We need a floor-standing table tennis robot: it throws balls to a player and catches the returns in a net, so that one person can train alone. A dealer who equips clubs and schools will take 2,000 a year. It stands behind one end of a standard table (2,740 x 1,525 mm, 760 mm high) and uses standard balls, 40 to 40.6 mm and 2.7 g. It should hold at least 90 and refill itself from the net. The net has to be as wide as the table at table height, and reach at least 400 mm above the table at its end.

Coaches want up to 100 balls a minute, from 20 to 110 km/h, with topspin, backspin and sidespin. It should reach the far half from 300 mm beyond the table's net, up to 150 mm from the side lines, and also serve with a first bounce on its own half. Players choose from at least nine landing spots on the machine. At 50 balls a minute every ball may go to a new spot. It runs on 220 V, with 140 W for the drives. Keep it under 20 kg. Folded, it must pass an 800 mm door and stand no higher than 1.6 m.

Halls are dusty and full of children. Hands will go in among the balls and near whatever throws them, so neither may hurt; anything that stirs the balls must yield at 5 N. People also walk into the net: 25 N forward or backward at its outer end mustn't bend anything. A jammed ball has to come out without tools. We're an ordinary sports equipment maker with metalworking, woodworking, sewing and assembly. Outside firms do our castings, forgings, extrusions, plastics of every kind, springs, electronics and finishing.

---

**What the shots ask for**

- 110 km/h is 30.6 m/s. A 2.7 g ball then carries 1.3 J.
- With the column 447 mm behind the table's end, the widest shot lands 612 mm off centre and 2,117 mm ahead: atan(612/2,117) = 16° of yaw each way.
- At 50 balls a minute there are 1.2 s to aim and feed.
- Returned balls drop off the table at 760 mm, so a store that fills by gravity must lie lower, while the thrower must lie higher.

**Getting balls from below the table to above it**

| Choice | Taken | Weighed against | Why the other loses |
|---|---|---|---|
| Ball store | Bowl, rim at 418 mm | Hopper above the thrower | The net can't drain up into it |
| Lift | Wheel pushes a column of balls | Bucket belt | It ends at a fixed point, but the head tilts and turns |
| Thrower | Two driven wheels | One wheel and a fixed pad | The ball leaves at half the rim speed: an 80 mm wheel would need 14,600 rpm |
| Sidespin | Wheel pair rolled by hand | Third wheel | 1.94 A x 24 V = 47 W more, beyond 140 W |

The trough's floor sags 172 mm to its middle, where a cloth sock drops the balls into the bowl. The ball way runs down a throat, round the feed wheel, up a PVC riser inside the column and through a corrugated hose to the barrel. Its narrowest bore is the barrel's 42 mm.

**Feeding without crushing**

The 130 mm feed wheel has four pockets, so 100 balls a minute is 25 rpm; the worm gear motor gives 30 rpm. Its 1.8 N m at the balls' 45 mm radius is 40 N. The 22 or so balls in the rise weigh 0.6 N; the rest covers friction, the stirrer and jams.

Since 40 N can damage a ball, each tooth tip carries two small bearings as rollers, and the outer wall is a 0.6 mm spring steel guide that gives way. The guide comes out with a door held by two thumb screws, and the queue then drops through the base. A pawl holds the queue between strokes.

Three soft fingers sweep the balls over the throat. If all three meet 4 N at 54 mm, that is 0.65 N m, or 0.71 N m back at the feed shaft, within the motor's 1.8.

**Throwing**

Foam tyres of 80 mm stand 36 mm apart and grip the ball by 2 mm each. At 9,000 rpm the rim runs at 37.7 m/s; worn by 3 mm in radius it still runs at 34.9. Slots in the motor plates take up that wear. Each aluminium hub has about 27 kg mm² of inertia, so at 30.6 m/s the two store 16 J, and a throw takes 1.3 J. Restoring that in 0.6 s needs 2 W from two 25 W motors.

The barrel runs on to 130 mm past the nip, 100 mm beyond the slots in which the tyres run. Cut off at 50 mm, it would leave a tyre 35 mm inside, where any finger reaches it. The usual test finger is 80 mm long, and toy rules let a child's probe into a hole by 2.25 times its width: 2.25 x 42 = 95 mm. A ball slower than about 40 km/h drops by the bore's play on its way out and brushes the muzzle, which is to be tested.

**Aiming**

| Axis | Needs | Has |
|---|---|---|
| Yaw | 16° each way; no gravity load | 20° each way, 2.5 N m, 120°/s |
| Pitch | 1.2 kg x 9.81 x 0.163 m = 1.9 N m, plus about 0.1 for the sleeve | 4 N m, 25° down and 20° up |
| Roll | Set by hand | 90° each way, thumb screw |

A geared stepper turns a toothed sector, 26.9 to 1 in all. The turret runs in two 50 x 62 x 6 bearings, 38 mm between centres; about 3.3 N m of overhang puts 87 N on each. The pitch worm holds the head without a brake. At 25° down a straight shot touches the table about 80 mm inside its end, which gives the serve.

The pitch axis lies off the hose's line, so the way through the hose changes length as the head tilts. The head therefore aims only while the feed stands. A 32° turn takes about 0.32 s and a feed stroke 0.6 s: 0.92 s of the 1.2.

**Column and net**

The column is 60 x 2.5 mm tube, which leaves 2.5 mm round the 50 mm riser. Set screws that enter holes in both ends key it against twisting. A 25 N knock at a net arm's end, 768 mm out, twists it with 19 N m: 650 N on a key, or 65 MPa in the 2 mm wall. The 16 x 1 mm arm sees 25 x 584 / 166 mm³ = 88 MPa, and at the pivot bolt's holes 25 x 598 / 97 mm³ = 154 MPa even without its insert, against 235. The arms swing up once their wing screws are out and the corner rods are drawn.

**Pieces, materials and processes at 2,000 a year**

| Pieces | Material | Process and what it asks |
|---|---|---|
| Base plate, platform, yaw plate | Mild steel | Laser-cut; holes drilled and tapped in jigs |
| Chassis sides, stirrer bracket and arm | Mild steel | Laser-cut and bent; inside radius one thickness |
| Cradle, net stays | S355 steel | Laser-cut and bent |
| Yokes, motor plates, net hub, door | Aluminium 5052 | Laser-cut flat |
| Neck, turret, barrel, roll sleeve, column foot | Aluminium 6061 | Turned from tube, flats milled |
| Column | Aluminium 6063 | Extruded tube, ends turned |
| Shafts, pinion, pivot pin | Free-cutting steel | Turned; pinion hobbed |
| Body cover, socket box | ABS V0 | Moulded; 1° draft, slides for side openings |
| Saddle, channels, panel case, aiming cover | ABS | Moulded |
| Bowl | PP | Moulded, 2.5 mm wall |
| Feed wheel, yaw sector, stirrer rotor | Acetal | Moulded; bores reamed, sector as moulded |
| Mitre gears, stirrer gear, rod sockets | Glass-filled nylon | Moulded |
| Stirring bar; wheel guards | TPE; PC | Moulded |
| Net arms, uprights | Mild steel tube | Sawn; bent |
| Tapes, sleeves, trough | Fabric | Die-cut or cut on a flat bed, sewn |

Bought in: motors, bearings, castors, hose, netting, 24 V supply, switches and fasteners.

**Leads past three moving joints**

The head's lead climbs the column's front under two ties and loops past the turret's left side. A junction board on the turret splits it. The wheel leads hang in bows that allow the roll, and pins stop the roll at 90° to protect them. Mains enters a separate box under the base.

**Assembly and service**

Castors go on the base, then the chassis with the feeder closed inside it, boards, socket box, riser and cover. Column, bowl, panel collar and the neck with its turret follow, then hose, yokes and cradle. The head is built on a bench and slid in from the front; aiming cover, panel and net come last. The screws of the guards, aiming cover, riser and hose get a dry nylon patch, because liquid threadlocker cracks PC, ABS and PVC.

**Check against the brief**

- 90 balls: met. The bowl holds 6.5 litres; at 55% packing that is about 107.
- Refill from the net: by gravity through trough and sock; to be tested.
- Ball size: met, 42 mm bore for 40.6 mm.
- 100 a minute: met by motor speed; friction in the hose to be tested.
- 20 to 110 km/h: rim speed has 14% in hand even on worn tyres; slip, and steady running at 1,300 rpm, to be tested.
- Spins: met; at 110 km/h on worn tyres the rims can still differ by 2 x (34.9 - 30.6) = 8.6 m/s. Sidespin needs a hand on the head.
- Landing area: yaw met, 20° for 16°. Backlash of about 0.3° (estimate) is 13 mm at 2.5 m. Depth, set by speed and pitch, is to be tested.
- New spot at 50 a minute: 0.92 s of 1.2 for the yaw; the pitch, at 30°/s, can change by 18° at most while the feed stands; to be tested.
- Serve: met by geometry. Landing keys: met, 11.
- Net: met, 1,534 mm wide at table height and 489 mm above the table at its end.
- Mass: met as drawn, 19.1 kg, of which the base plate takes 4.5; 0.9 kg is left for what the model lacks.
- Folding: frame met, 1.43 m high and about 0.5 x 0.6 m; the bundled cloth is to be tested.
- 220 V, 140 W for the drives: met, 136 W with every drive at its limit (5.68 A x 24 V). Lights and switches bring it to 141 W, which leaves the supply no reserve beyond its short peak of 8.4 A. A wheel that stays at its limit of 1.94 A for a second is switched off.
- 25 N knock at an arm's end: met. The highest stress is in the net stays: about 500 N x 17.5 mm / 49.5 mm³ = 177 MPa, against 355. A push at the net's upper corner, 1.25 m up, also tilts the hub; the stays, rods and rod sockets are still to be worked out for it.
- Hands: the fingers yield at 2 to 4 N at their tips, to be tested. Missed nearer the hub: halfway along their free 44 mm the same bending takes 4 to 8 N, over the 5 N allowed, so they need a shape that yields along its whole length. Fingers at the tyres: met through the muzzle, 100 mm for a reach of 95; whether a toddler's whole hand slips into the 42 mm bore is to be tested. Missed beside the barrel: each wheel guard's rim ends 16 mm to the side of the barrel's axis and 32.7 mm from it toward the wheel, which leaves a gap of √(16² + 32.7²) - 28 = 8 mm, and a small child's fingertip touches the tyre 6 mm behind it. Still to be worked out is a guard that closes down to the barrel and leaves the tyres their 3 mm of take-up. Missed at the feed wheel: a finger can reach it through the throat, where it pushes with up to 40 N, and its drive must slip before it hurts a finger. Still to be worked out is a clutch between the motor and the wheel, set above the push that the queue needs, which the test of the hose will give, and below what a child's finger bears. So is what the tilting head can trap, with up to 7 N m at its pivot before the motor's current limit acts.
- Jams: met at the feed wheel, with two thumb screws; missed above it, as a ball stuck in the riser, hose or barrel can need a hex key. All three must be made to clear by hand. Still to be worked out are a roll keeper and hose ends that let go without a key, and a way into the 561 mm riser, which the column and neck enclose.
- Dust: covers and shielded bearings; to be tested.
- Tipping: the castors stand 410 mm apart on arms of the base plate, and 380 mm from rear to front. With a front pair only 144 mm apart, a sideways push of 20 to 25 N at arm height would lift one side (estimate), and the machine could fall on a child. With the wheels swivelled 15 mm inward it takes 19.1 kg x 9.81 x 0.19 m / 0.7 m = 51 N sideways, and about 40 N backward (estimate). At the net's top, 1.4 m up, half of that is enough: missed, as 20 N backward is less than the 25 N of someone walking into it. The rear castors must stand about 40 mm further back (estimate). To be tested with pushes from all sides.

The model that follows still lacks the feed wheel's clutch, stirring fingers that yield along their whole length, wheel guards that close down to the barrel, the rear castors' new place and the way to clear the riser, hose and barrel by hand. I won't release it until all five are in, and until what the tilting head can trap and the push at the net's upper corner are worked out.

design.py (build123d, millimetres) builds the pieces and their assembly, and ends with product, the parts list, where each made piece names the folder of its shop programs. Its other words: bodies: what moves as one, the first standing still; joins: how the copies of a body hold; joints: a tree, each at 0 in the pose drawn; stops: copies that meet at the end of a range; couples: gears, screws, belts and cables; cables: drawn only; order: each copy with the way it comes from, and how far; show: about six seconds of the product at work; comes_out: pulls right out; yearly: how many are made in a year; spec: the ratings, loads, sizes and flows of such a product; drives: what moves each axis; tools: tool points with their payload. Part 1 of 4:

FILE: design.py
"""Table tennis robot: a feeder on castors, a ball column, an aiming head with two throwing wheels, and a catch net."""

import math
from functools import cache

from build123d import *


BALL_D = 40  # ITTF ball
BALL_WAY = 44  # bore of channel, riser and hose
DRAFT = 1
THIN, THICK = 2, 3  # steel sheet; the inside radius of a bend is one thickness
CLEAR = {3: 3.4, 4: 4.5, 5: 5.5, 6: 6.6}  # ISO 273 clearance holes
CLINCH = {3: (4.2, 6.3, 1.5), 4: (5.4, 7.9, 2), 5: (6.4, 8.7, 2), 6: (8.7, 11, 4)}  # self-clinching nuts: hole, body, height
PILOT, TAP_DEPTH = 2.3, 10  # holes for 2.9 tapping screws; blind tapped holes
BOARD_T, BOARD_HOLE = 1.6, 3.2
DOWEL_D, DOWEL_HOLE = 4, 4.1  # ISO 2338, pressed into one piece and sliding in the other

# Base and castors. Outlines are lists of corners (x, y, radius); a plan gives the right half.
CASTOR_H, CASTOR_D, CASTOR_W, CASTOR_TRAIL, CASTOR_NUT, CASTOR_STEM = 48, 40, 40, 15, 20, 25
CASTORS = [(-205, -45), (205, -45), (-205, 335), (205, 335)]  # wide apart, so that a push doesn't tip it
BASE_T = 6
BASE_PLAN = [(80, -50, 100), (222, -70, 22), (230, -24, 22), (69, 30, 50), (68, 185, 200), (87, 285, 40), (228, 312, 22), (228, 360, 22), (104, 378, 60)]
BASE_VENTS = [(x, 62) for x in (-16, 0, 16)]
BASE_VENT = (96, 8)
DRAIN_Y, DRAIN = 206, (46, 112)  # the balls of the queue drop out here when the door is drawn
BASE_PORTS, BASE_PORT = [(-44, -18), (44, -18)], (20, 16)  # for the mains wires and the panel's: the hole, its grommet's bore
DECK = CASTOR_H + CASTOR_NUT + BASE_T

# Socket box under the base's rear
PLUG_BOX_W, PLUG_BOX_Y, PLUG_BOX_H, PLUG_BOX_WALL = 120, (-44, 2), 40, 2.5
PLUG_BOX_SCREWS, SOCKETS_Z, NUT_RIBS = [(-22, -11), (22, -11)], -19, 7
INLET_X, INLET_CUT, INLET_HOLES, INLET_PINS = -17, (27.5, 47.5), [(0, -30), (0, 30)], -13.5  # IEC 60320 C14
JACK_X, JACK_D = 39, 16  # GX16 for the panel's lead

# Body. Heights are from the deck.
BODY_PLAN = [(61, -47, 35), (63, 150, 150), (96, 374, 52)]
BODY_H, BODY_WALL, BODY_EDGE = 182, 3, 9
BODY_SCREWS = [(x, y) for x in (-22, 22) for y in (104, 160)]  # under the saddle
RELIEF = 1.4
PAD_AT, PAD = (103, 82), (126, 92)
RIB_Y, RIB_L, RIBS = 245, 124, {1: (8, (30, 46)), -1: (14, (50, 80, 110))}  # right and left: width, heights
WINDOW_AT, WINDOW, WINDOW_LAP, WINDOW_T = (248, 100), (116, 36), 4, 2
LAMP_AT, LAMP_D = (45, 133), 16
DOOR_W, DOOR_H, DOOR_GAP, DOOR_SCREWS = 70, 167.5, 0.5, [(-25, 138), (25, 138)]  # in the front
SADDLE_H, SADDLE_WALL, SADDLE_R, SADDLE_RAMP = 60, 2.5, (40, 38.5), (112, 44)
TAIL_Y, TAIL_W, TAIL_H, HUMP, PEG_Y = (20, 190), 72, 20, (112, 160, 39), 160  # the hump: its foot, its crest, its height
RING_D, RING_H = 80, 9
PORT_AT, PORT_D = (10, 53), 24  # passes the plugs of the leads to the head
PORT_LEADS = {"stepper": (4, (-6, 4)), "head": (7, (0, -3)), "home": (3, (6, 5))}  # diameters, and places in the port's grommet

# Bowl. Heights are from the top of the collar.
BOWL_Y = 268
COLLAR_D, COLLAR_BORE, COLLAR_H = 150, 134, 22
COLLAR_SCREWS = [(71 * math.cos(math.radians(a)), 71 * math.sin(math.radians(a))) for a in (30, 150, 270)]
BOWL_WALL, BOWL_SPIGOT, BOWL_PLAY, BOWL_LIP, BOWL_LIP_H = 2.5, 16, 0.8, 7, 8
BOWL_ROWS = [(0, 0, 148, 148, 69), (35, -9, 196, 206, 80), (85, -22, 240, 262, 85), (140, -32, 268, 298, 82)]  # height, shift, width, length, radius

# Feeder
FEED_Y, FEED_Z, FEED_R = 264, 86, 45
FEED_WHEEL_D, FEED_WHEEL_T, FEED_HUB, POCKETS, POCKET_R = 130, 3, (15, 17), 4, 21.5
ROLLER_D, ROLLER_W, ROLLER_PROUD, ROLLER_BOSS, ROLLER_PIN = 10, 4, 0.8, 0.3, 12  # a pair of 623 bearings on each tooth's tip
HEEL_R = 57  # a tooth's back falls away from its tip to this radius
SHAFT_D, PIN_D, BUSH_D = 8, 3, 10
CHANNEL_WALL, CHANNEL_BEND, CHANNEL_RIM, CHANNEL_SOCKET = 2.5, 80, 6, 10
RUN_Z, THROAT_Y, THROAT_Z = FEED_Z - FEED_R, FEED_Y + FEED_R, 166
OUTLET_Z = RUN_Z + CHANNEL_BEND
DISH_DEPTH = 11
FEED_BEARING = (9, 16)  # 608, from the middle
POSTS = [(2, 39), (45, 82), (130, 11), (189, 71), (215, 143)]
POST_D = 9
PEGS = [(100, 69), (60, 15)]
HATCH_Y, CHEEK_X, CHEEK_SCREWS, RAIL_Y, RAIL_GROOVE = 150, 22.3, [(325, 104), (300, 40)], 290, 1.6  # from the throat to HATCH_Y the channel's outer wall is the ball guide
GUIDE_R, GUIDE_T, GUIDE_W, GUIDE_TAIL = FEED_R + BALL_WAY / 2, 0.6, 36, 47
GUIDE_TOP, GUIDE_FLARE, GUIDE_SCREWS, GUIDE_POST = 157, (20, 7.5), [(-14, 100), (14, 100)], 40
DOOR_Y = FEED_Y + GUIDE_R + GUIDE_T + GUIDE_POST
BALL_SWITCH_AT, BALL_SWITCH_X, BALL_SWITCH_EYE = (296, 54), 25.5, 6
PAWL_T, PAWL_W, PAWL_ANGLE, PAWL_L, PAWL_Y, PAWL_HOLES = 0.5, 10, 24, 48, 253, (263, 275)
STIR_X, STIR_Y = 46, 260  # the stirrer shaft stands beside the feed wheel at STIR_X; the rotor turns in the dish's middle at STIR_Y
STIR_M, STIR_TEETH, ROTOR_TEETH, STIR_GEAR_Z, STIR_WEB = 1, 48, 44, (161.5, 166.5), 3
ROTOR_D, ROTOR_AF, ROTOR_FLANGE, STIR_POST_D = 15, 12.5, (14, 1), SHAFT_D - 0.1
STIR_Z, STIR_HUB, FINGERS, FINGER_D, FINGER_REACH = 198, 20, 3, 7, 54
STIR_ARM_Z, STIR_W = (122, STIR_GEAR_Z[0] - ROTOR_FLANGE[1]), 44
MITRE_M, MITRE_TEETH, MITRE_BACK, MITRE_HUB, MITRE_PIN = 1.5, 20, 19.5, 29, 24.5
STIR_BRACKET = (FEED_Z + MITRE_HUB + 1, 148)
STIR_SCREWS = [(FEED_Y + s * 12, 132) for s in (-1, 1)]
FEED_TILT, FEED_CAN, FEED_TAGS = 45, 52, [(-9, 0), (9, 0)]
WORM_HOLES = [(x, y) for x in (-35, 13) for y in (-15, 15)]  # 58 x 40 worm gear motor

# Chassis
CHASSIS_X = 33
TAB_Y, TAB_Z, TAB_L = DOOR_Y - 2 * THIN, (126, 150), 12.4  # the door is screwed to these
CHASSIS_PLAN = [(-26, 4, 0), (348, 4, 4), (348, 104, 10), (TAB_Y, TAB_Z[0], 0), (TAB_Y, TAB_Z[1], 0), (196, TAB_Z[1], 4), (186, 175, 3), (64, 175, 3), (64, 96, 6), (26, 96, 6), (26, 177, 5), (-26, 177, 5)]
CHASSIS_FOOT, CHASSIS_TOP, CHASSIS_LEG = (-4, 318), (72, 178), 18
CHASSIS_SCREWS = [(46.5, y) for y in (8, 115, 222)]
SUPPLY_AT, SUPPLY, SUPPLY_PLUG, SUPPLY_HOLES = (117, 125), (103, 62, 40), 5, [(x, y) for x in (-42, 42) for y in (-22, 22)]
EARTH_AT = (26, 56)
MAIN_AT, MAIN_BOARD, MAIN_HOLES = (127, 105), (110, 90), [(x, y) for x in (-50, 50) for y in (-40, 40)]
LED_AT, LED_BOARD, LED_HOLES = (216, 104), (44, 34), [(-17, 12), (17, 12)]
SPACER = 6
MAIN_SOCKETS = {  # mouths, on the edges
    "supply": (-55, 27), "head": (-55, 0), "panel": (-28, -45), "lamp": (37, -45), "feed": (55, 24), "light": (55, -1), "ball": (55, -24), "stepper": (-8, 45), "home": (-33, 45),
}  # fmt: skip

# Column
COLUMN_D, COLUMN_WALL, COLUMN_L = 60, 2.5, 497
COLUMN_END, COLUMN_PLAY = 59, 0.8  # both ends are turned; ring and collar pass over the tube as it is extruded, to EN 755-8
KEY_ANGLE, KEY_HOLE = 90, 5.1  # a set screw enters a hole in each end, and so squares the neck to the base
TIE_Z, TIE_W, TIE_T, TIE_BUNDLE = (420, 570), 4.8, 1.2, (31.2, 6)  # ties round the column and its leads
RISER_D = 50  # PVC pipe
FOOT_D, FOOT_Z, FOOT_FLAT, FOOT_SCREWS, FOOT_DOWELS, FOOT_SET, RISER_SET = 70, (134, 239), 178, (149, 162), (139, 172), 226, 156

# Neck and yaw. Heights are from the top of the neck.
NECK_D, NECK_L, NECK_SOCKET, NECK_AF = 78, 88, 48, 72
NECK_Z = DECK + BODY_H + COLUMN_L + NECK_SOCKET
NECK_SCREWS, NECK_SET, NECK_FLAT, KEEPER_Z = (-52, -80), -66, -7, -14
JOURNAL_D, SEAT_D = 50, 53
YAW_BEARING, YAW_BEARING_Z, RACE, YAW_BALL, YAW_SEAT, RISER_SEAT = (62, 6), (-42, -4), 2, 3.2, 61.98, -44.5  # 6710, pressed in
PLATFORM_R, PLATFORM_PLAN = 42, [(37, -82, 14), (34, 42, 8), (12, 57, 10)]
PLATFORM_SCREWS = [(35 * math.cos(math.radians(a)), 35 * math.sin(math.radians(a))) for a in (45, 135, 225, 315)]
YAW_M, PINION_TEETH, SECTOR_TEETH, SECTOR_SPAN, GEAR_W, PINION_HUB = 1, 20, 104, 30, 6.5, (16, 8)
YAW_PLAY = 0.2  # added to the gears' centre distance, for the fits between them
STEPPER_Y, STEPPER_SHAFT = -YAW_M * (PINION_TEETH + SECTOR_TEETH) / 2 - YAW_PLAY, (5, 20)  # the flat's start and the shaft's end
STEPPER_BOX, STEPPER_L, STEPPER_PILOT = (36, 27), 34, 22  # a NEMA 17 with its planetary gearbox
STEPPER_HOLES = [(14 * math.cos(math.radians(a)), 14 * math.sin(math.radians(a))) for a in (45, 135, 225, 315)]
SECTOR_SCREWS, YAW_PLATE_SCREWS = [(-14, -40), (14, -40)], [(0, -31.5), (-20, 24.5), (20, 24.5)]
HOME_Y, VANE, YAW_STOPS, YAW_STOP = 46, (28, 14), [(-26, 34.5), (26, 34.5)], (8, 12)
TURRET_D, TURRET_AF, TURRET_Z, TURRET_FLAT, TURRET_SCREWS = 70, 64, (-43, 2, 15, 80), 24, (34, 54)
TURRET_DOWELS = (44, 74)
JUNCTION_Z, JUNCTION_BOARD, JUNCTION_HOLES, JUNCTION_GAP = 70, (72, 36), [(0, -14), (0, -2)], 25
JUNCTION_SOCKETS = {"head": -23, "top wheel": -5.5, "bottom wheel": 3.5, "home": 13, "pitch": 26}  # along the top edge
CLIP_AT, CLIP_BORE, CLIP_T, CLIP_W, CLIP_REACH = (45, 114), 12.7, 1.3, 9.5, 14  # holds the leads on the left yoke
BOX_Z, BOX_STEP, BOX_Y, BOX_W, BOX_WALL, BOX_EDGE = (8, 118), 102, (-86, -30, 38), 89.2, 2.5, 12
BOX_SCREWS, BOX_POST, BOX_MOUTH = [(-24, 38), (-48, 66)], 5, -42
BEAD_W, BEAD_Y, BEAD_Z, BEAD_ARC, BEAD_RING = 4, (-64, 32), 84, ((30, 74), (20, 38), (-4, 14)), 18

# Pitch and roll
PITCH_Y, PITCH_Z, BARREL_Z, NIP_Y = 60, 154, 192, 223
HOSE_D, HOSE_WALL, HOSE_BEND, HOSE_SOCKET, HOSE_RIBS = 53, 0.8, 85, 16, 16
TURRET_GRIP, SLEEVE_GRIP, GRIP_R = (90, 210, 330), (30, 150, 270), 23.5  # set screws at these angles reach so far into the hose's first and last fold
YOKE_T = 4
YOKE_LOW = [(8, 84, 10), (-56, 84, 6), (-56, TURRET_FLAT + 1, 6), (18, TURRET_FLAT + 1, 6), (26, 90, 20)]
YOKE_RIGHT = [(82, 132, 8), (82, 196, 5), (38, 196, 5), (38, 150, 30)]
YOKE_LEFT = [(84, 140, 12), (84, 177, 10), (17, 177, 9), (17, 157, 9), (40, 153, 8)]
PITCH_HOME, PITCH_CAN = (27.5, 167), 30  # the edge of the cradle's cheek passes the switch where the barrel is level
CRADLE_Y, CRADLE_W, CHEEK_H, CHEEK_END = 85, 62, 26, 20
HUB_D, HUB_L, HUB_SCREWS = 24, 8, [(-8.5, 0), (8.5, 0)]
SLEEVE_D, SLEEVE_L, SLEEVE_FLAT, SLIDE_L, LOCK_Y = 66, 62, 50, 12, 126.5
SLEEVE_Y, CRADLE_PIVOT = CRADLE_Y + THICK, (PITCH_Y - CRADLE_Y, PITCH_Z - BARREL_Z)
SLEEVE_SCREWS = [(-21, 21), (21, 21), (0, -29.7)]
SLEEVE_TIE, SLEEVE_BUNDLE = 108, (34.5, 4.3)  # keeps the wheel leads low, where they pass the net's window
ROLL_STOPS = [(5.2, -29.3), (5.2, 29.3)]

# Head, about the nip
BARREL_D, BARREL_BORE, BARREL_AF, BARREL_Y, BARREL_FLAT = 56, 42, 52, (-118, -72, 50), (-64, 32)
MUZZLE_D, MUZZLE_Y = 48, 130  # so long that fingers don't reach the tyres through it
BARREL_SLOT, BARREL_SCREWS, STOP_Y = (60, 24, 4.5), (-14, 14), -68
CATCH_T, CATCH_W, CATCH_ANGLE, CATCH_L, CATCH_Y, CATCH_SCREW, CATCH_SLOT = 0.3, 8, 20, 25, -52, -58, (28, 12, 4.5)
TYRE_D, TYRE_W, RIM_D, NIP = 80, 20, 56, 36
TAKE_UP = 3  # each wheel can be set so much nearer as its tyre wears
WHEEL_Z = (TYRE_D + NIP) / 2
WHEEL_BOSS, WHEEL_WEB, WHEEL_SET, MOTOR_SHAFT = (14, 23.5), 5, 17, 3.175
MOTOR_D, MOTOR_L, MOTOR_HOLES = 35.8, 50, [(-12.5, 0), (12.5, 0)]  # size 545 can
PLATE_T = 3
GUARD_R, GUARD_WALL, GUARD_DEPTH, GUARD_CHORD = 49, 2, 42, 26
GUARD_EARS = [(54 * math.cos(math.radians(a)), 54 * math.sin(math.radians(a))) for a in (-15, 195)]
CAP_D, CAP_L, CAP_GRIP = 40, 26, 16

# Panel
PANEL_Z, PANEL_TILT = 684, 8
PANEL_W, PANEL_Y, PANEL_H, PANEL_WALL, PANEL_NOTCH, FACE_T = 146, (-110, -8), 22, 2, 35, 1.5
FACE_SCREWS = [(x, y) for x in (-65, 65) for y in (-102, -16)]
DIALS = [(-54, y) for y in (-36, -62, -88)]
KEY_PITCH = 12.5
KEYS = [(-24 + KEY_PITCH * (k // 2 + k % 2 / 2), -92 + 15 * (k % 2)) for k in range(11)]
GREEN_KEYS, RED_KEYS = [(-18 + 15 * k, -56) for k in range(3)], [(38, -56), (54, -84)]
KEY_PLAN, KEY_Z = [(-61, -100, 2), (61, -100, 2), (61, -44, 2), (-32, -44, 2), (-32, -27, 2), (-61, -27, 2)], 10
KEY_HOLES, POT_PINS = [(-29, -75), (-54, -49), (56, -49), (50, -95), (19, -65)], [(14, y) for y in (-5, 0, 5)]
BRACKET_W, BRACKET_PLAN, BRACKET_LEG, BRACKET_SCREWS = 40, [(4, 0), (34, 28, 8), (54, 28, 8)], 22, (-8, 8)  # the plan: from the bend, and beyond its width
PANEL_SCREWS = [(-12, -54), (12, -54), (-38, -88), (38, -88)]
MOUNT_D, MOUNT_L, MOUNT_FLAT, MOUNT_SET = 78, 26, 36, (30, 150)  # the panel's collar

# Net. The table's edge is TABLE_Y before the column.
TABLE_Y = 447
CLOTH, TAPE_T, TAPE_W = 0.5, 1, 24
MESH_PITCH, MESH_STRAND = 20, 3.5
TUBE_D, TUBE_WALL, FRAME_Y = 16, 1, 95
POCKET_BORE = TUBE_D + 0.2
HUB_Y = FRAME_Y - TUBE_D / 2
HUB_PLAN = [(182, 688, 3), (182, 712, 3), (158, 778, 4), (120, 790, 4)]  # its ends carry the rods' sockets and the arms' pivots
STAY_Z, STAY_H, HUB_BOLT_X, HUB_T = sum(NECK_SCREWS) / 2, 44, 20, 4
HUB_BOLTS = [(s * HUB_BOLT_X, NECK_Z + z) for s in (1, -1) for z in NECK_SCREWS]
ARM_Z, ARM_X, ARM_FOOT_X, ARM_FOOT, KNOB_HOLE = 700, (106, 768), 752, (18, 42), 18
UPRIGHT_X, UPRIGHT_Z, KNEE_Z, KNEE_R, RIDGE_SLOPE, RIDGE_L = 90, 711, 1258, 48, 22.5, 412
INSERT_D, INSERT_L, INSERT_HEAD, INSERT_HOLES = 13.8, 78, 2, (14, 64)  # in the bolted end of each tube
(ARM_LOCK, ARM_PIVOT), UPRIGHT_BOLTS = ([end + hole for hole in INSERT_HOLES] for end in (ARM_X[0], UPRIGHT_Z))
ROD_D, ROD_X, ROD_Z, ROD_BENDS = 8, 116, 824, (40, 150)
HAIRPIN_W, HAIRPIN_R, HAIRPIN_Z = 28, 13, (732, 778)  # the rod's foot
SOCKET_Z, SOCKET_WALL, SOCKET_LIFT, SOCKET_LOCK, SOCKET_SCREWS = (713, 776), 4, 1, 756, [(-15, 718.5), (15, 718.5)]  # the clamp that it is pushed into
ROOF_FALL, SIDE_X, SIDE_LEAN, SHOULDER_X = 14, 775, 7.7, 548
WINDOW_Z, APRON_Z = 1060, (794, 905)
WING_Y, WING_Z, CUFF_Y = 1620, 800, (1600, 1775)
TROUGH_Z, TROUGH_X, TROUGH_LEAN, TROUGH_FRONT = 520, 690, (17, 33.5), 735
SOCK_Y, SOCK_D, SOCK_L = 222, 110, 120
POST_Y, LOOP_Z, LOOP_D, LOOP_CORD = TABLE_Y + 2740 / 2, 758, 70, 3.5  # each wing's loop goes round the table's own net post

YAW_RANGE, PITCH_RANGE, ROLL_RANGE = [-20, 20], [-25, 20], [-90, 90]
X, Y, Z = Vector(1, 0, 0), Vector(0, 1, 0), Vector(0, 0, 1)
UP = (Align.CENTER, Align.CENTER, Align.MIN)
DOWN = (Align.CENTER, Align.CENTER, Align.MAX)


def sin(degrees):
    return math.sin(math.radians(degrees))


def cos(degrees):
    return math.cos(math.radians(degrees))


def tan(degrees):
    return math.tan(math.radians(degrees))


def polar(radius, degrees):
    return radius * cos(degrees), radius * sin(degrees)


def at(point, axis=Z, x=None):
    """The place at a point whose z runs along an axis."""
    return Plane(tuple(point), x_dir=x, z_dir=axis).location


def moved(points, to):
    return [(x + to[0], y + to[1]) for x, y in points]


def anticlockwise(points):
    area = sum(a[0] * b[1] - a[1] * b[0] for a, b in zip(points, points[1:] + points[:1]))
    return points if area > 0 else points[::-1]


def symmetric(half):
    return half + [(-c[0], *c[1:]) for c in half[::-1] if c[0]]


def outline(corners, inset=0):
    """A face from corners (x, y) or (x, y, radius)."""
    corners = anticlockwise(list(corners))
    with BuildSketch() as face:
        Polygon(*[c[:2] for c in corners], align=None)
        for x, y, *radius in corners:
            if radius and radius[0]:
                fillet(face.vertices().sort_by_distance((x, y, 0))[0], radius[0])
        if inset:
            offset(amount=-inset)
    return face.sketch


def spin(profile, mode=Mode.ADD):
    """Revolves corners (radius, z) about z."""
    revolve(Plane.XZ * outline(profile), Axis.Z, mode=mode)


def drill(plane, points, d, depth=40):
    """Holes at points of a plane, so deep to each side of it."""
    with Locations(*[plane.location * Pos(x, y) for x, y in points]):
        Cylinder(d / 2, 2 * depth, mode=Mode.SUBTRACT)


def drill_blind(place, d, depth):
    """A blind hole with a flat bottom, down from a place."""
    with Locations(place):
        Cylinder(d / 2, depth, align=DOWN, mode=Mode.SUBTRACT)


def radial(z, degrees, d, reach=50):
    """A hole from the z axis outward."""
    with Locations(at((0, 0, z), (*polar(1, degrees), 0))):
        Cylinder(d / 2, reach, align=UP, mode=Mode.SUBTRACT)


def groove(d, z0, z1):
    spin([(d / 2, z0), (d / 2 + 5, z0), (d / 2 + 5, z1), (d / 2, z1)], Mode.SUBTRACT)


def flats(across, z0, z1):
    """Two milled flats that face +x and -x."""
    with Locations(*[(s * (across / 2 + 10), 0, z0) for s in (-1, 1)]):
        Box(20, 100, z1 - z0, align=UP, mode=Mode.SUBTRACT)


def countersink(place, d):
    """For an ISO 10642 head."""
    with Locations(place):
        Cone(0, 1.12 * d, 1.12 * d, align=DOWN, mode=Mode.SUBTRACT)


def fold(start, along, toward, width, t, angle=90, radius=None):
    """Bends sheet that ends at start (the middle of its edge, on the inner face); gives the inner face of the next flat, x onward and z into the metal."""
    radius = radius or t
    along, toward = Vector(along), Vector(toward)
    line = Axis(Vector(start) + toward * radius, along.cross(toward))
    edge = Plane(Vector(start), x_dir=-toward, z_dir=along) * outline([(0, -width / 2), (t, -width / 2), (t, width / 2), (0, width / 2)])
    revolve(edge, line, angle)
    onward, inward = along * cos(angle) + toward * sin(angle), toward * cos(angle) - along * sin(angle)
    return Plane(line.position - inward * radius, x_dir=onward, z_dir=-inward)


def leg(plane, length, width, t, corner=4):
    """The flat after a bend."""
    extrude(plane * outline([(0, -width / 2), (length, -width / 2, corner), (length, width / 2, corner), (0, width / 2)]), t)


def half_tooth(module, teeth, radius, backlash):
    """Half the angle that an involute tooth of 20 degrees takes at a radius."""
    pitch = module * teeth / 2
    angle = math.acos(min(pitch * cos(20) / radius, 1))
    return math.degrees((math.pi * module - backlash) / 4 / pitch + tan(20) - math.radians(20) - math.tan(angle) + angle)


def gear_face(module, teeth, phase, backlash=0.15):
    root, pitch, tip = (module * (teeth / 2 + k) for k in (-1.25, 0, 1))
    foot = max(root, pitch * cos(20))
    with BuildSketch() as face:
        with BuildLine():
            for k in range(teeth):
                left, right, after = ([polar(r, phase + 360 * n / teeth + s * half_tooth(module, teeth, r, backlash)) for r in (root, foot, pitch, tip)] for n, s in ((k, -1), (k, 1), (k + 1, -1)))
                for flank in (left, right):
                    ThreePointArc(*flank[1:])
                    if foot > root:
                        Line(*flank[:2])
                Line(left[3], right[3])
                Line(right[0], after[0])
        make_face()
    return face.sketch


# ---------------------------------------------------------------- base and body

def make_base_plate():
    with BuildPart() as base:
        extrude(outline(symmetric(BASE_PLAN)), BASE_T)
        with BuildSketch():
            with Locations(*BASE_VENTS):
                SlotOverall(*BASE_VENT, rotation=90)
            with Locations((0, DRAIN_Y)):
                RectangleRounded(*DRAIN, 8)
        extrude(amount=BASE_T, mode=Mode.SUBTRACT)
        drill(Plane.XY, CASTORS, 8)
        drill(Plane.XY, symmetric(CHASSIS_SCREWS), 5)
        drill(Plane.XY, PLUG_BOX_SCREWS, 4)
        drill(Plane.XY, BASE_PORTS, BASE_PORT[0])
    return base.part


def socket_face(x):
    """The socket box's rear face: x down, z outward."""
    return Plane((x, PLUG_BOX_Y[0] - SOCKETS_Z * tan(DRAFT), SOCKETS_Z), x_dir=(0, sin(DRAFT), -cos(DRAFT)), z_dir=(0, -cos(DRAFT), -sin(DRAFT)))


@cache
def socket_box_form(inset):
    with BuildPart() as form:
        with BuildSketch():
            with Locations((0, sum(PLUG_BOX_Y) / 2)):
                RectangleRounded(PLUG_BOX_W - 2 * inset, PLUG_BOX_Y[1] - PLUG_BOX_Y[0] - 2 * inset, 6 - inset)
        extrude(amount=inset - PLUG_BOX_H, taper=DRAFT)
        fillet(form.faces().sort_by(Axis.Z)[0].edges(), 3.5 - inset)
    return form.part


def make_socket_box():
    """Hangs under the base, which is its lid; a wall parts the mains from the panel's socket."""
    depth = PLUG_BOX_H - PLUG_BOX_WALL
    with BuildPart() as inside:
        with BuildSketch():
            with Locations((PLUG_BOX_SCREWS[1][0], sum(PLUG_BOX_Y) / 2)):
                Rectangle(1.4, PLUG_BOX_Y[1] - PLUG_BOX_Y[0])
        extrude(amount=-depth, taper=-0.6)
        with BuildSketch(Plane.XY.offset(SOCKETS_Z + 4)):  # ribs that keep the inlet's nuts from turning
            with Locations(*[(INLET_X + x + s * NUT_RIBS / 2, PLUG_BOX_Y[0] + PLUG_BOX_WALL + 1.2) for _, x in INLET_HOLES for s in (-1, 1)]):
                Rectangle(1.2, 4)
        extrude(amount=-depth - SOCKETS_Z - 4, taper=-0.6)
        with Locations(*PLUG_BOX_SCREWS):
            Cone(4.6, 4.2, depth, align=DOWN)
        add(socket_box_form(PLUG_BOX_WALL / 2), mode=Mode.INTERSECT)
    with BuildPart() as box:
        add(socket_box_form(0))
        add(socket_box_form(PLUG_BOX_WALL), mode=Mode.SUBTRACT)
        add(inside.part)
        with Locations(*PLUG_BOX_SCREWS):
            Cone(CLEAR[4] / 2, CLEAR[4] / 2 + 0.4, PLUG_BOX_H, align=DOWN, mode=Mode.SUBTRACT)
        with BuildSketch(socket_face(INLET_X).offset(1)):
            RectangleRounded(INLET_CUT[0] + 0.4, INLET_CUT[1] + 0.4, 1)
            with Locations(*INLET_HOLES):
                Circle(CLEAR[3] / 2)
            with Locations((0, JACK_X - INLET_X)):
                Circle(JACK_D / 2 + 0.1)
        extrude(amount=PLUG_BOX_WALL + 2, dir=Y, mode=Mode.SUBTRACT)
    return box.part


def chassis_side(side):
    """A side plate with a foot turned outward, and a top flange and a tab for the door turned inward."""
    inner, outer = side * CHASSIS_X, side * (CHASSIS_X + THIN)
    with BuildPart() as plate:
        extrude(Plane.YZ.offset(min(inner, outer)) * outline(CHASSIS_PLAN), THIN)
        for (y0, y1), start, along, toward in ((CHASSIS_FOOT, (outer, 2 * THIN), -Z, X * side), (CHASSIS_TOP, (inner, BODY_H - BODY_WALL - 2 * THIN), Z, X * -side)):
            leg(fold((start[0], (y0 + y1) / 2, start[1]), along, toward, y1 - y0, THIN), CHASSIS_LEG, y1 - y0, THIN)
        leg(fold((inner, TAB_Y, sum(TAB_Z) / 2), Y, X * -side, TAB_Z[1] - TAB_Z[0], THIN), TAB_L, TAB_Z[1] - TAB_Z[0], THIN)
        drill(Plane.XZ.offset(-DOOR_Y), DOOR_SCREWS, CLINCH[4][0], 3)
        drill(Plane.XY, [(side * x, y) for x, y in CHASSIS_SCREWS], CLEAR[5], 3)
        drill(Plane.XY.offset(BODY_H), BODY_SCREWS, CLINCH[4][0], 6)
        drill(Plane.YZ, [(0, z) for z in FOOT_SCREWS], CLEAR[6])
        drill(Plane.YZ, [(0, z) for z in FOOT_DOWELS], DOWEL_HOLE)
        drill(Plane.YZ, CHEEK_SCREWS, CLEAR[3])
        drill(Plane.YZ, POSTS, CLEAR[4] if side > 0 else CLINCH[4][0])
    return plate.part


FEED_MOTOR = at((-CHASSIS_X - THIN, FEED_Y, FEED_Z), X, (0, -cos(FEED_TILT), -sin(FEED_TILT)))


def make_left_chassis():
    with BuildPart() as plate:
        add(chassis_side(-1))
        drill(Plane(FEED_MOTOR), WORM_HOLES, CLEAR[4], 5)
        drill(Plane.YZ, [(FEED_Y, FEED_Z)], 14)
        drill(Plane.YZ, moved(SUPPLY_HOLES, SUPPLY_AT), CLEAR[3])
        drill(Plane.YZ, [EARTH_AT], CLINCH[4][0])
        with BuildSketch(Plane.YZ):
            with Locations(SUPPLY_AT):
                RectangleRounded(66, 30, 8)
            with Locations((140, 44)):
                RectangleRounded(150, 36, 8)
        extrude(amount=-2 * CHASSIS_X, mode=Mode.SUBTRACT)
    return plate.part


def make_right_chassis():
    with BuildPart() as plate:
        add(chassis_side(1))
        drill(Plane.YZ, moved(MAIN_HOLES, MAIN_AT) + moved(LED_HOLES, LED_AT) + [(y, RUN_Z) for y in PAWL_HOLES], CLINCH[3][0])
        drill(Plane.YZ, STIR_SCREWS, CLEAR[4])
        drill(Plane.YZ, [BALL_SWITCH_AT], 8.2)
        with BuildSketch(Plane.YZ):
            with Locations((FEED_Y, FEED_Z + 3)):
                RectangleRounded(40, 46, 8)
            with Locations(MAIN_AT):
                RectangleRounded(82, 66, 8)
            with Locations((140, 38)):
                RectangleRounded(150, 28, 8)
        extrude(amount=2 * CHASSIS_X, mode=Mode.SUBTRACT)
    return plate.part


def flank(y, z, side=1):
    """The body's outer face at a place on one of its flat flanks: x forward, z outward."""
    (x0, y0, _), (x1, y1, _) = BODY_PLAN[:2] if y < BODY_PLAN[1][1] else BODY_PLAN[1:]
    forward = Vector(side * (x1 - x0), y1 - y0, 0).normalized()
    out = Vector(side * forward.Y, -abs(forward.X), 0)
    foot = Vector(side * x0, y0, 0) + forward * ((y - y0) / forward.Y)
    return Plane(foot + (Z - out * tan(DRAFT)) * z, x_dir=forward, z_dir=out * cos(DRAFT) + Z * sin(DRAFT))


@cache
def body_form(inset):
    """The cover's solid form, so far under its outer face, with the dish that leads to the throat."""
    throat = BODY_H - DISH_DEPTH
    with BuildPart() as form:
        extrude(outline(symmetric(BODY_PLAN), inset), BODY_H - inset, taper=DRAFT)
        fillet(form.faces().sort_by(Axis.Z)[-1].edges(), BODY_EDGE - inset)
        mouth = Plane((0, BOWL_Y, BODY_H - inset)) * Face(Wire.make_circle(COLLAR_BORE / 2 - BOWL_WALL + inset))
        neck = Plane((0, THROAT_Y, throat - inset)) * Face(Wire.make_circle(BALL_WAY / 2 + 0.3 + inset * 0.9))
        loft([mouth, neck], ruled=True, mode=Mode.SUBTRACT)
        with Locations((0, THROAT_Y, throat - inset)):
            Cone(BALL_WAY / 2 + inset * 0.9, BALL_WAY / 2 + 0.3 + inset * 0.9, throat - inset - THROAT_Z - 1, align=DOWN, mode=Mode.SUBTRACT)
    return form.part


def flank_opening(plane, shape):
    """Room that a slide leaves in a flank."""
    way = X * math.copysign(1, plane.z_dir.X)
    extrude(plane.offset(-BODY_WALL - 1) * shape, BODY_WALL + 4, dir=way, mode=Mode.SUBTRACT)


def door_plan(gap):
    """The door, or with a gap its notch in the cover, which has draft."""
    return outline(symmetric([(DOOR_W / 2 + gap + DOOR_H * tan(0.6), DOOR_GAP - gap), (DOOR_W / 2 + gap, DOOR_H + gap, 2.5 + gap)]))


def door_notch():
    with BuildPart() as notch:
        extrude(Plane.XZ.offset(-DOOR_Y) * door_plan(DOOR_GAP), 8, both=True)
    return notch.part


def make_body_cover():
    with BuildSketch() as window:
        SlotOverall(*WINDOW)
    with BuildSketch() as lamp:
        Circle(LAMP_D / 2 + 0.2)
    with BuildPart() as cover:
        add(body_form(0))
        add(body_form(BODY_WALL), mode=Mode.SUBTRACT)
        for side, (width, heights) in RIBS.items():
            with BuildSketch(flank(*PAD_AT, side)):  # round at the rear; at the front it runs out into the bulge
                Rectangle(PAD[0] / 2, PAD[1], align=(Align.MIN, Align.CENTER))
                SlotOverall(*PAD)
            extrude(amount=RELIEF, taper=35)
            with BuildSketch(*[flank(RIB_Y, z, side) for z in heights]):
                SlotOverall(RIB_L, width)
            extrude(amount=RELIEF, taper=35)
        flank_opening(flank(*WINDOW_AT), window.sketch)
        flank_opening(flank(*LAMP_AT), lamp.sketch)
        add(door_notch(), mode=Mode.SUBTRACT)
        top = Plane.XY.offset(BODY_H)
        drill(top, [(0, 0)], FOOT_D + 1, BODY_WALL + 0.5)
        drill(top, BODY_SCREWS, CLEAR[4], 5)
        drill(top, [(0, PEG_Y)], 4.4, 5)
        drill(top, [PORT_AT], PORT_D, 5)
        drill(top, moved(COLLAR_SCREWS, (0, BOWL_Y)), CLEAR[3], 5)
        drill(top, [(0, STIR_Y)], ROTOR_D + 1.5, DISH_DEPTH + BODY_WALL)
    return cover.part


def make_door():
    """Two thumb screws free it, and it draws the ball guide out with it."""
    with BuildPart() as door:
        extrude(door_plan(0), THIN)
        drill(Plane.XY, DOOR_SCREWS, CLEAR[4])
        drill(Plane.XY, GUIDE_SCREWS, CLEAR[3])
    return door.part


def make_window():
    with BuildPart() as window:
        with BuildSketch():
            SlotOverall(*[size + 2 * WINDOW_LAP for size in WINDOW])
        extrude(amount=WINDOW_T)
    return window.part


@cache
def saddle_form(inset):
    with BuildPart() as form:
        for z, radius, front in zip((0, SADDLE_H - inset), SADDLE_R, SADDLE_RAMP):
            with BuildSketch(Plane.XY.offset(z)):
                with Locations((0, (front - radius) / 2)):
                    SlotOverall(front + radius - 2 * inset, 2 * (radius - inset), rotation=90)
        loft(ruled=True)
        with BuildPart() as tail:
            with BuildSketch():
                with Locations((0, sum(TAIL_Y) / 2)):
                    RectangleRounded(TAIL_W - 2 * inset, TAIL_Y[1] - TAIL_Y[0] - 2 * inset, 18 - inset)
            extrude(amount=HUMP[2], taper=4)
            back = [(0, -10), (0, TAIL_H), (HUMP[0], TAIL_H, 40), (*HUMP[1:], 16), (TAIL_Y[1] + 4, TAIL_H - 3), (TAIL_Y[1] + 4, -10)]
            extrude(Plane.YZ * outline(back, inset), TAIL_W, both=True, mode=Mode.INTERSECT)
            fillet([edge for edge in tail.edges() if edge.bounding_box().min.Z > 1 and edge.bounding_box().size.X < TAIL_W / 2 + 1], 6 - inset)
    return form.part


def make_saddle():
    with BuildPart() as saddle:
        add(saddle_form(0))
        add(saddle_form(SADDLE_WALL), mode=Mode.SUBTRACT)
        drill(Plane.XY.offset(SADDLE_H), [(0, 0)], COLUMN_D + COLUMN_PLAY + 0.4, SADDLE_WALL + 0.2)
        with Locations((*PORT_AT, TAIL_H)):
            Cone(PORT_D / 2 - 0.3, PORT_D / 2 + 0.3, SADDLE_H - TAIL_H, align=UP, mode=Mode.SUBTRACT)
        with Locations((0, PEG_Y, -BODY_WALL)):  # the peg keeps it from turning
            Cone(1.9, 2.3, HUMP[2] + BODY_WALL - 4, align=UP)
    return saddle.part


def tube_profile(outer, bore, z0, z1, edge=0.5):
    r, R = bore / 2, outer / 2
    return [(r + edge, z0), (R - edge, z0), (R, z0 + edge), (R, z1 - edge), (R - edge, z1), (r + edge, z1), (r, z1 - edge), (r, z0 + edge)]


RING = tube_profile(RING_D, COLUMN_D + COLUMN_PLAY, 0, RING_H, 1)
COLLAR = tube_profile(COLLAR_D, COLLAR_BORE, 0, COLLAR_H, 1)
COLLAR_SET, BOWL_KEY_HOLE = (12, (135, 225)), 4.5  # height and angles of the screws whose tips enter the bowl's spigot


def make_column_ring():
    with BuildPart() as ring:
        spin(RING)
        radial(RING_H / 2, 180, 4)
    return ring.part


def make_bowl_collar():
    with BuildPart() as collar:
        spin(COLLAR)
        for x, y in COLLAR_SCREWS:
            drill_blind(at((x, y, 0), -Z), 3, TAP_DEPTH)
        for angle in COLLAR_SET[1]:
            radial(COLLAR_SET[0], angle, 4, COLLAR_D)
    return collar.part


def bowl_section(row, inset, z=None):
    height, shift, width, length, radius = row
    with BuildSketch(Plane.XY.offset(height if z is None else z)) as section:
        with Locations((0, shift)):
            RectangleRounded(width - 2 * inset, length - 2 * inset, radius - inset)
    return section.sketch


@cache
def bowl_form(inset):
    """The bowl's solid form, so far under its outer face; the wall leans, so its rows move in by more."""
    leans = (0.6, 1.25, 1.1, 1.05)
    radius = (COLLAR_BORE - BOWL_PLAY) / 2 - inset
    with BuildPart() as form:
        loft([bowl_section(row, inset * lean, row[0] + inset * (k == 0)) for k, (row, lean) in enumerate(zip(BOWL_ROWS, leans))])
        with Locations((0, 0, inset)):
            Cone(radius - (BOWL_SPIGOT + inset) * tan(0.6), radius, BOWL_SPIGOT + inset, align=DOWN)
    return form.part


@cache
def bowl_lip(inset):
    with BuildPart() as lip:
        extrude(bowl_section(BOWL_ROWS[-1], inset - BOWL_LIP, BOWL_ROWS[-1][0] - BOWL_LIP_H), BOWL_LIP_H - inset, taper=3)
        fillet(lip.faces().sort_by(Axis.Z)[-1].edges(), 4 - inset)
    return lip.part


def bowl_blank():
    with BuildPart() as bowl:
        add(bowl_lip(0))
        add(bowl_lip(BOWL_WALL), mode=Mode.SUBTRACT)
        add(bowl_form(0))
        add(bowl_form(BOWL_WALL), mode=Mode.SUBTRACT)
    return bowl.part


def make_bowl():
    with BuildPart() as bowl:
        add(bowl_blank())
        for angle in COLLAR_SET[1]:
            radial(COLLAR_SET[0] - COLLAR_H, angle, BOWL_KEY_HOLE, COLLAR_BORE / 2)
    return bowl.part


# ---------------------------------------------------------------- feeder, drawn as seen from the right: x forward, y up

def channel_path():
    with BuildLine() as path:
        Line((THROAT_Y, THROAT_Z), (THROAT_Y, FEED_Z))
        RadiusArc((THROAT_Y, FEED_Z), (FEED_Y, RUN_Z), FEED_R)
        Line((FEED_Y, RUN_Z), (CHANNEL_BEND, RUN_Z))
        RadiusArc((CHANNEL_BEND, RUN_Z), (0, OUTLET_Z), CHANNEL_BEND)
    return path.wire()


CHANNEL_ENDS = [at((THROAT_Y, THROAT_Z, 0), Y, -Z), at((0, OUTLET_Z, 0), Y, -Z)]
WHEEL_ROOM = (FEED_WHEEL_D / 2 + 3, ROLLER_PIN / 2 + 1)


@cache
def channel_form(grow, past):
    """The room of balls and wheel, grown by so much, with a socket for the riser."""
    way, socket = BALL_WAY / 2 + grow, RISER_D / 2 + 0.15 + grow
    with BuildPart() as end:
        spin([(0, 0), (way + 0.5, 0), (socket, 1), (socket, CHANNEL_SOCKET + past), (0, CHANNEL_SOCKET + past)])
    with BuildPart() as form:
        with BuildSketch(Plane(CHANNEL_ENDS[0])):
            Circle(way)
        sweep(path=channel_path())
        with Locations(CHANNEL_ENDS[1] * Pos(0, 0, -grow)):
            add(end.part)
        with Locations((FEED_Y, FEED_Z)):
            Cone(WHEEL_ROOM[0] + grow + 0.2, WHEEL_ROOM[0] + grow, WHEEL_ROOM[1] + grow, align=UP)
        split(bisect_by=Plane.XY)
    return form.part


def hatch_plan(inner, outer, end, top):
    """Between two radii about the feed wheel, and on from there up the throat and back along the run."""
    return outline([(FEED_Y + inner, top), (FEED_Y + outer, top), (FEED_Y + outer, FEED_Z - outer, outer), (end, FEED_Z - outer), (end, FEED_Z - inner), (FEED_Y + inner, FEED_Z - inner, inner)])


@cache
def hatch_room():
    """Between the cheeks, where the ball guide slides in along its groove."""
    with BuildPart() as room:
        extrude(hatch_plan(FEED_R, GUIDE_R + 12, HATCH_Y, THROAT_Z + 5), CHEEK_X, taper=DRAFT)
        with Locations((HATCH_Y + 0.5, FEED_Z - GUIDE_R - GUIDE_T - 0.1, CHEEK_X - 1)):
            Box(RAIL_Y - HATCH_Y + 1, RAIL_GROOVE, RAIL_GROOVE + 1, align=Align.MIN)
    return room.part


def channel_half():
    rim, seat, cheek = BALL_WAY / 2 + CHANNEL_WALL + CHANNEL_RIM, 11, GUIDE_R + CHANNEL_WALL + 1
    with BuildPart() as half:
        with BuildSketch(Plane(CHANNEL_ENDS[1])):
            Rectangle(CHANNEL_WALL, 2 * rim, align=(Align.MAX, Align.CENTER))
        sweep(path=Wire(channel_path().order_edges()[2:]))
        with Locations(*POSTS):
            Cone(POST_D / 2 + 0.4, POST_D / 2, CHASSIS_X, align=UP)
            Cylinder(POST_D, CHANNEL_WALL, align=UP)
        with Locations(*PEGS):
            Cylinder(5, CHANNEL_WALL, align=UP)
        add(channel_form(CHANNEL_WALL, 0))
        extrude(Plane.XY.offset(CHEEK_X) * hatch_plan(FEED_R - 1, cheek, HATCH_Y + 1, THROAT_Z), CHANNEL_WALL)
        with BuildSketch(Plane.XY.offset(CHEEK_X)):  # the rail
            with Locations((HATCH_Y + 2, FEED_Z - cheek - 0.5)):
                Rectangle(RAIL_Y - HATCH_Y - 2, 7.5, align=Align.MIN)
        extrude(amount=RAIL_GROOVE + CHANNEL_WALL, taper=DRAFT)
        with Locations(*[(*spot, CHEEK_X) for spot in CHEEK_SCREWS]):
            Cone(3.7, 3.5, CHASSIS_X - CHEEK_X, align=UP)
        with Locations((FEED_Y, FEED_Z)):
            Cone(seat + 3.1, seat + 2.8, FEED_BEARING[1], align=UP)
        add(channel_form(0, 2), mode=Mode.SUBTRACT)
        add(hatch_room(), mode=Mode.SUBTRACT)
        with Locations((FEED_Y, FEED_Z)):
            Cylinder(seat - 1.5, FEED_BEARING[1], align=UP, mode=Mode.SUBTRACT)
        with Locations((FEED_Y, FEED_Z, FEED_BEARING[0])):
            Cone(seat - 0.25, seat - 0.15, FEED_BEARING[1] - FEED_BEARING[0], align=UP, mode=Mode.SUBTRACT)  # stock for the reamer
            Cone(seat - 1.5, seat - 0.25, 0.8, align=DOWN, mode=Mode.SUBTRACT)  # room for the drill's point
        with Locations(*POSTS):
            Cone(CLEAR[4] / 2 + 0.35, CLEAR[4] / 2, CHASSIS_X, align=UP, mode=Mode.SUBTRACT)
        with Locations(*[(*spot, CHASSIS_X) for spot in CHEEK_SCREWS]):
            Cone(PILOT / 2 - 0.1, PILOT / 2 + 0.05, 9, align=DOWN, mode=Mode.SUBTRACT)
    return half.part


PAWL_WINDOW = (PAWL_Y - 29, 42, PAWL_W + 3)


BEARING_SEAT = 21.97  # 608, pressed in


def seat_reamed(blank, side):
    with BuildPart() as half:
        add(blank)
        drill(Plane.XY.offset(side * FEED_BEARING[1]), [(FEED_Y, FEED_Z)], BEARING_SEAT, FEED_BEARING[1] - FEED_BEARING[0])
    return half.part


def right_channel_blank():
    with BuildPart() as half:
        add(channel_half())
        drill(Plane.XY, PEGS, 3.2, CHANNEL_WALL)
        drill(Plane.XY.offset(CHEEK_X), [BALL_SWITCH_AT], BALL_SWITCH_EYE, CHANNEL_WALL)
        with BuildSketch(Plane.XY.offset(BALL_WAY / 2 - 4)):
            with Locations((PAWL_WINDOW[0], RUN_Z)):
                RectangleRounded(*PAWL_WINDOW[1:], 2)
        extrude(amount=8, taper=-2, mode=Mode.SUBTRACT)
    return half.part


def left_channel_blank():
    with BuildPart() as half:
        add(mirror(channel_half(), Plane.XY, mode=Mode.PRIVATE))
        with Locations(*PEGS):
            Cone(1.5, 1.4, CHANNEL_WALL, align=UP)
    return half.part


def make_right_channel():
    return seat_reamed(right_channel_blank(), 1)


def make_left_channel():
    return seat_reamed(left_channel_blank(), -1)


def make_ball_guide():
    """The channel's outer wall, from the throat round the wheel and along the run. Its top is free, and gives way to a ball that a tooth's tip has caught."""
    front, tail = FEED_Y + GUIDE_R, FEED_Y - HATCH_Y - 0.6
    edge = [(0, GUIDE_W / 2), (6, GUIDE_TAIL / 2, 2), (tail - 10, GUIDE_TAIL / 2, 2), (tail, GUIDE_W / 2, 2)]
    with BuildPart() as guide:
        with Locations((0, front + GUIDE_T / 2, FEED_Z)):
            Box(GUIDE_W, GUIDE_T, GUIDE_TOP - FEED_Z, align=UP)
        leg(fold((0, front + GUIDE_T, GUIDE_TOP), Z, Y, GUIDE_W, GUIDE_T, GUIDE_FLARE[0], 5 * GUIDE_T), GUIDE_FLARE[1], GUIDE_W, GUIDE_T)
        extrude(fold((0, front, FEED_Z), -Z, -Y, GUIDE_W, GUIDE_T, 90, GUIDE_R) * outline(edge + [(x, -y, *r) for x, y, *r in edge[::-1]]), GUIDE_T)
        drill(Plane.XZ.offset(-front), GUIDE_SCREWS, CLEAR[3], 2)
    return guide.part


WHEEL_PIN, HUB_BORE, ROLLER_SEAT = 5, SHAFT_D + 0.03, PIN_D - 0.05
TIP_R, ROLLER_R = ROLLER_D / 2 - ROLLER_PROUD, (FEED_WHEEL_D - ROLLER_D) / 2
ROLLER_ANGLE = math.degrees(math.asin((POCKET_R + TIP_R) / ROLLER_R))
ROLLERS = [polar(ROLLER_R, ROLLER_ANGLE + 360 * k / POCKETS) for k in range(POCKETS)]


def cored_bore(z, length):
    """A hub's hole as moulded, with draft and stock for the reamer."""
    with Locations((0, 0, z)):
        Cone(SHAFT_D / 2 - 0.15, SHAFT_D / 2 - 0.15 - length * tan(0.6), length, align=UP, mode=Mode.SUBTRACT)


def feed_wheel_blank():
    step, heel, tip = 360 / POCKETS, math.degrees(math.asin(POCKET_R / HEEL_R)), ROLLER_R + TIP_R
    with BuildPart() as wheel:
        with BuildSketch():
            with BuildLine():
                for k in range(POCKETS):
                    angle = step * k
                    middle, side = Vector(polar(FEED_R, angle)), Vector(polar(POCKET_R, angle + 90))
                    flank_end = Vector(ROLLERS[k]) - side.normalized() * TIP_R
                    Line(polar(HEEL_R, angle - heel), middle - side)
                    ThreePointArc(middle - side, polar(FEED_R - POCKET_R, angle), middle + side)
                    Line(middle + side, flank_end)
                    RadiusArc(flank_end, polar(tip, angle + ROLLER_ANGLE), -TIP_R)
                    ThreePointArc(polar(tip, angle + ROLLER_ANGLE), polar((tip + HEEL_R) / 2, angle + step / 2), polar(HEEL_R, angle + step - heel))
            make_face()
            fillet(vertices().filter_by(lambda v: abs(Vector(v).length - HEEL_R) < 0.01), 2)
        extrude(amount=FEED_WHEEL_T / 2, both=True)
        with Locations(*ROLLERS):
            Cylinder(2.4, FEED_WHEEL_T + 2 * ROLLER_BOSS)
        spin([(0, -FEED_HUB[1] / 2), (FEED_HUB[0] / 2, -FEED_HUB[1] / 2), (FEED_HUB[0] / 2 + 0.15, 0), (FEED_HUB[0] / 2, FEED_HUB[1] / 2), (0, FEED_HUB[1] / 2)])
        cored_bore(-FEED_HUB[1] / 2, FEED_HUB[1])
    return wheel.part


def reamed_and_pinned(blank, z):
    with BuildPart() as piece:
        add(blank)
        drill(Plane.XY, [(0, 0)], HUB_BORE)
        drill(Plane.XZ, [(0, z)], PIN_D, FEED_HUB[0])
    return piece.part


def make_feed_wheel():
    with BuildPart() as wheel:
        add(reamed_and_pinned(feed_wheel_blank(), WHEEL_PIN))
        drill(Plane.XY, ROLLERS, ROLLER_SEAT)
    return wheel.part

def mitre_gear_blank():
    """Straight teeth that run to the apex at the origin."""
    pitch = MITRE_M * MITRE_TEETH / 2
    spur, section = MITRE_TEETH / cos(45), []
    rises = [MITRE_M * k for k in (-1.25, -0.6, 0, 0.5, 1)]
    for k in range(MITRE_TEETH):
        for way, rise in [(-1, h) for h in rises] + [(1, h) for h in rises[::-1]]:
            half = half_tooth(MITRE_M, spur, MITRE_M * spur / 2 + rise, 0.25) / cos(45)
            section.append(polar((pitch + rise * cos(45)) / (pitch - rise * cos(45)), 360 * k / MITRE_TEETH + way * half))
    tip, hub = pitch + MITRE_M * cos(45), FEED_HUB[0] / 2
    with BuildPart() as gear:
        loft([Plane.XY.offset(z) * outline([(x * z, y * z) for x, y in section]) for z in (8, MITRE_BACK + 1)], ruled=True)
        spin([(0, 12), (8.5, 12), (12, 8.5), (tip, 8.5), (tip + 0.15, MITRE_BACK), (0, MITRE_BACK)], Mode.INTERSECT)
        spin([(0, 15), (9.5, 15), (tip - 2.5, MITRE_BACK), (0, MITRE_BACK)], Mode.SUBTRACT)
        spin([(0, 14), (hub + 0.25, 14), (hub, MITRE_HUB - 1), (6, MITRE_HUB), (0, MITRE_HUB)])
        cored_bore(12, MITRE_HUB - 12)
    return gear.part


def make_mitre_gear():
    return reamed_and_pinned(mitre_gear_blank(), MITRE_PIN)


FEED_SET, FEED_SOCKET = -26, 14
FEED_SHAFT = [(4.5, -32), (7.5, -32), (8, -31.5), (8, -17.5), (7.5, -17), (5.5, -17), (5.5, -FEED_BEARING[1]), (4, -FEED_BEARING[1]), (4, 33.5), (3.5, 34), (0, 34), (0, FEED_SOCKET - 32), (4.01, FEED_SOCKET - 32), (4.01, -31.5)]
STIR_FOOT = FEED_Z + 12
STIR_L = STIR_GEAR_Z[1] - STIR_FOOT
STIR_SHAFT = [(0, 0), (3.5, 0), (4, 0.5), (4, STIR_L - 0.5), (3.5, STIR_L), (0, STIR_L)]
STIR_GEAR_W, STIR_GEAR_L, STIR_GEAR_PIN = STIR_GEAR_Z[1] - STIR_GEAR_Z[0], STIR_GEAR_Z[1] - STIR_BRACKET[1] - 1.2, 11.5  # the gears' hubs locate the shaft between the bushes
STIR_PINS = (FEED_Z + MITRE_PIN - STIR_FOOT, STIR_L - STIR_GEAR_PIN)
ROTOR_L = STIR_Z + STIR_HUB / 2 - STIR_GEAR_Z[0]
STIR_POST_L, STIR_POST_HOLE = ROTOR_FLANGE[1] + ROTOR_L + 0.3, 13
STIR_POST = [(0, 0), (ROTOR_FLANGE[0] / 2, 0), (ROTOR_FLANGE[0] / 2, ROTOR_FLANGE[1]), (STIR_POST_D / 2, ROTOR_FLANGE[1]), (STIR_POST_D / 2, STIR_POST_L - 0.5), (STIR_POST_D / 2 - 0.5, STIR_POST_L), (0, STIR_POST_L)]


def make_feed_shaft():
    with BuildPart() as shaft:
        spin(FEED_SHAFT)
        radial(FEED_SET, 0, 4)
        drill(Plane.XZ, [(0, WHEEL_PIN), (0, STIR_X - MITRE_PIN)], PIN_D)
    return shaft.part


def make_stirrer_shaft():
    with BuildPart() as shaft:
        spin(STIR_SHAFT)
        drill(Plane.XZ, [(0, z) for z in STIR_PINS], PIN_D)
    return shaft.part


def webbed_gear(teeth):
    rim = STIR_M * teeth / 2 - 3.5
    extrude(gear_face(STIR_M, teeth, 0), STIR_GEAR_W)
    spin([(0, STIR_WEB), (rim, STIR_WEB), (rim + 0.1, STIR_GEAR_W), (0, STIR_GEAR_W)], Mode.SUBTRACT)


def stirrer_gear_blank():
    """Drawn with its hub upward."""
    hub = FEED_HUB[0] / 2
    with BuildPart() as gear:
        webbed_gear(STIR_TEETH)
        spin([(0, STIR_WEB), (hub + 0.25, STIR_WEB), (hub, STIR_GEAR_L - 1), (6, STIR_GEAR_L), (0, STIR_GEAR_L)])
        cored_bore(0, STIR_GEAR_L)
    return gear.part


def make_stirrer_gear():
    return reamed_and_pinned(stirrer_gear_blank(), STIR_GEAR_PIN)


def rotor_hexagon(z, mode=Mode.ADD):
    """It drives the stirring bar."""
    with BuildSketch(Plane.XY.offset(z), mode=Mode.PRIVATE) as section:
        RegularPolygon(ROTOR_AF / 2, 6, major_radius=False)
    extrude(section.sketch, STIR_HUB, taper=0.6, mode=mode)


def stirrer_rotor_blank():
    with BuildPart() as rotor:
        webbed_gear(ROTOR_TEETH)
        Cone(ROTOR_D / 2 + 0.3, ROTOR_D / 2, ROTOR_L - STIR_HUB, align=UP)
        rotor_hexagon(ROTOR_L - STIR_HUB)
        cored_bore(0, ROTOR_L)
    return rotor.part


def make_stirrer_rotor():
    with BuildPart() as rotor:
        add(stirrer_rotor_blank())
        drill(Plane.XY, [(0, 0)], SHAFT_D, ROTOR_L)
    return rotor.part


def make_stirrer_post():
    with BuildPart() as post:
        spin(STIR_POST)
        drill_blind(at((0, 0, 0), -Z), 4, TAP_DEPTH)
        drill_blind(Pos(0, 0, STIR_POST_L), 5, STIR_POST_HOLE)
    return post.part


def make_stirrer_arm():
    """Screwed inside the right chassis, it reaches over the feed wheel; its origin is level with the deck, under the post."""
    bend = (CHASSIS_X - THICK, 0, STIR_ARM_Z[1] - 2 * THICK)
    with BuildPart() as arm:
        leg(Plane(bend, x_dir=-Z, z_dir=X), bend[2] - STIR_ARM_Z[0], STIR_W, THICK)
        leg(fold(bend, Z, -X, STIR_W, THICK), bend[0] - THICK + 10, STIR_W, THICK, 12)
        drill(Plane.YZ, moved(STIR_SCREWS, (-STIR_Y, 0)), 4)
        drill(Plane.XY.offset(STIR_ARM_Z[1]), [(0, 0)], CLEAR[4], THICK)
        countersink(at((0, 0, STIR_ARM_Z[1] - THICK), -Z), 4)
    return arm.part


def make_stirring_bar():
    """Soft fingers that sweep the lowest balls across the throat; they bend aside under 2 to 4 N, from a wedged ball or a hand."""
    r = STIR_HUB / 2
    with BuildPart() as finger:
        spin([(0, 0), (FINGER_D / 2, 0), (FINGER_D / 2, FINGER_REACH, FINGER_D / 2 - 0.5), (0, FINGER_REACH)])
    with BuildPart() as bar:
        with Locations(*[at((0, 0, 0), (*polar(1, 30 + 360 * k / FINGERS), 0)) for k in range(FINGERS)]):
            add(finger.part)
        spin([(0, -r), (r - 0.2, -r), (r, 0), (r - 0.2, r, 2), (0, r)])
        rotor_hexagon(-r, Mode.SUBTRACT)
    return bar.part


def make_stirrer_bracket():
    """Its origin is on the chassis, level with the deck, beside the stirrer."""
    z0, z1 = STIR_BRACKET[0] + 2 * THIN, STIR_BRACKET[1] - 2 * THIN
    with BuildPart() as bracket:
        with Locations((THIN / 2, 0, z0)):
            Box(THIN, STIR_W, z1 - z0, align=UP)
        for z, along in ((z0, -Z), (z1, Z)):
            leg(fold((THIN, 0, z), along, X, STIR_W, THIN), 17, STIR_W, THIN, 8)
        drill(Plane.YZ, moved(STIR_SCREWS, (-FEED_Y, 0)), CLEAR[4])
        drill(Plane.XY, [(STIR_X - CHASSIS_X - THIN, 0)], BUSH_D, BODY_H)
    return bracket.part


def leaf_spring(t, width, angle, length, holes):
    """A tab along x with its screw holes, and a leaf bent down from it."""
    tab = max(holes) + 5
    with BuildPart() as leaf:
        extrude(outline([(0, -width / 2), (tab, -width / 2, 2), (tab, width / 2, 2), (0, width / 2)]), -t)
        leg(fold((0, 0, -t), -X, -Z, width, t, angle, 5 * t), length, width, t, 3)
        drill(Plane.XY, [(x, 0) for x in holes], CLEAR[3])
    return leaf.part


def make_pawl():
    """Lets a ball pass and holds the queue behind it."""
    return leaf_spring(PAWL_T, PAWL_W, PAWL_ANGLE, PAWL_L, [y - PAWL_Y for y in PAWL_HOLES])
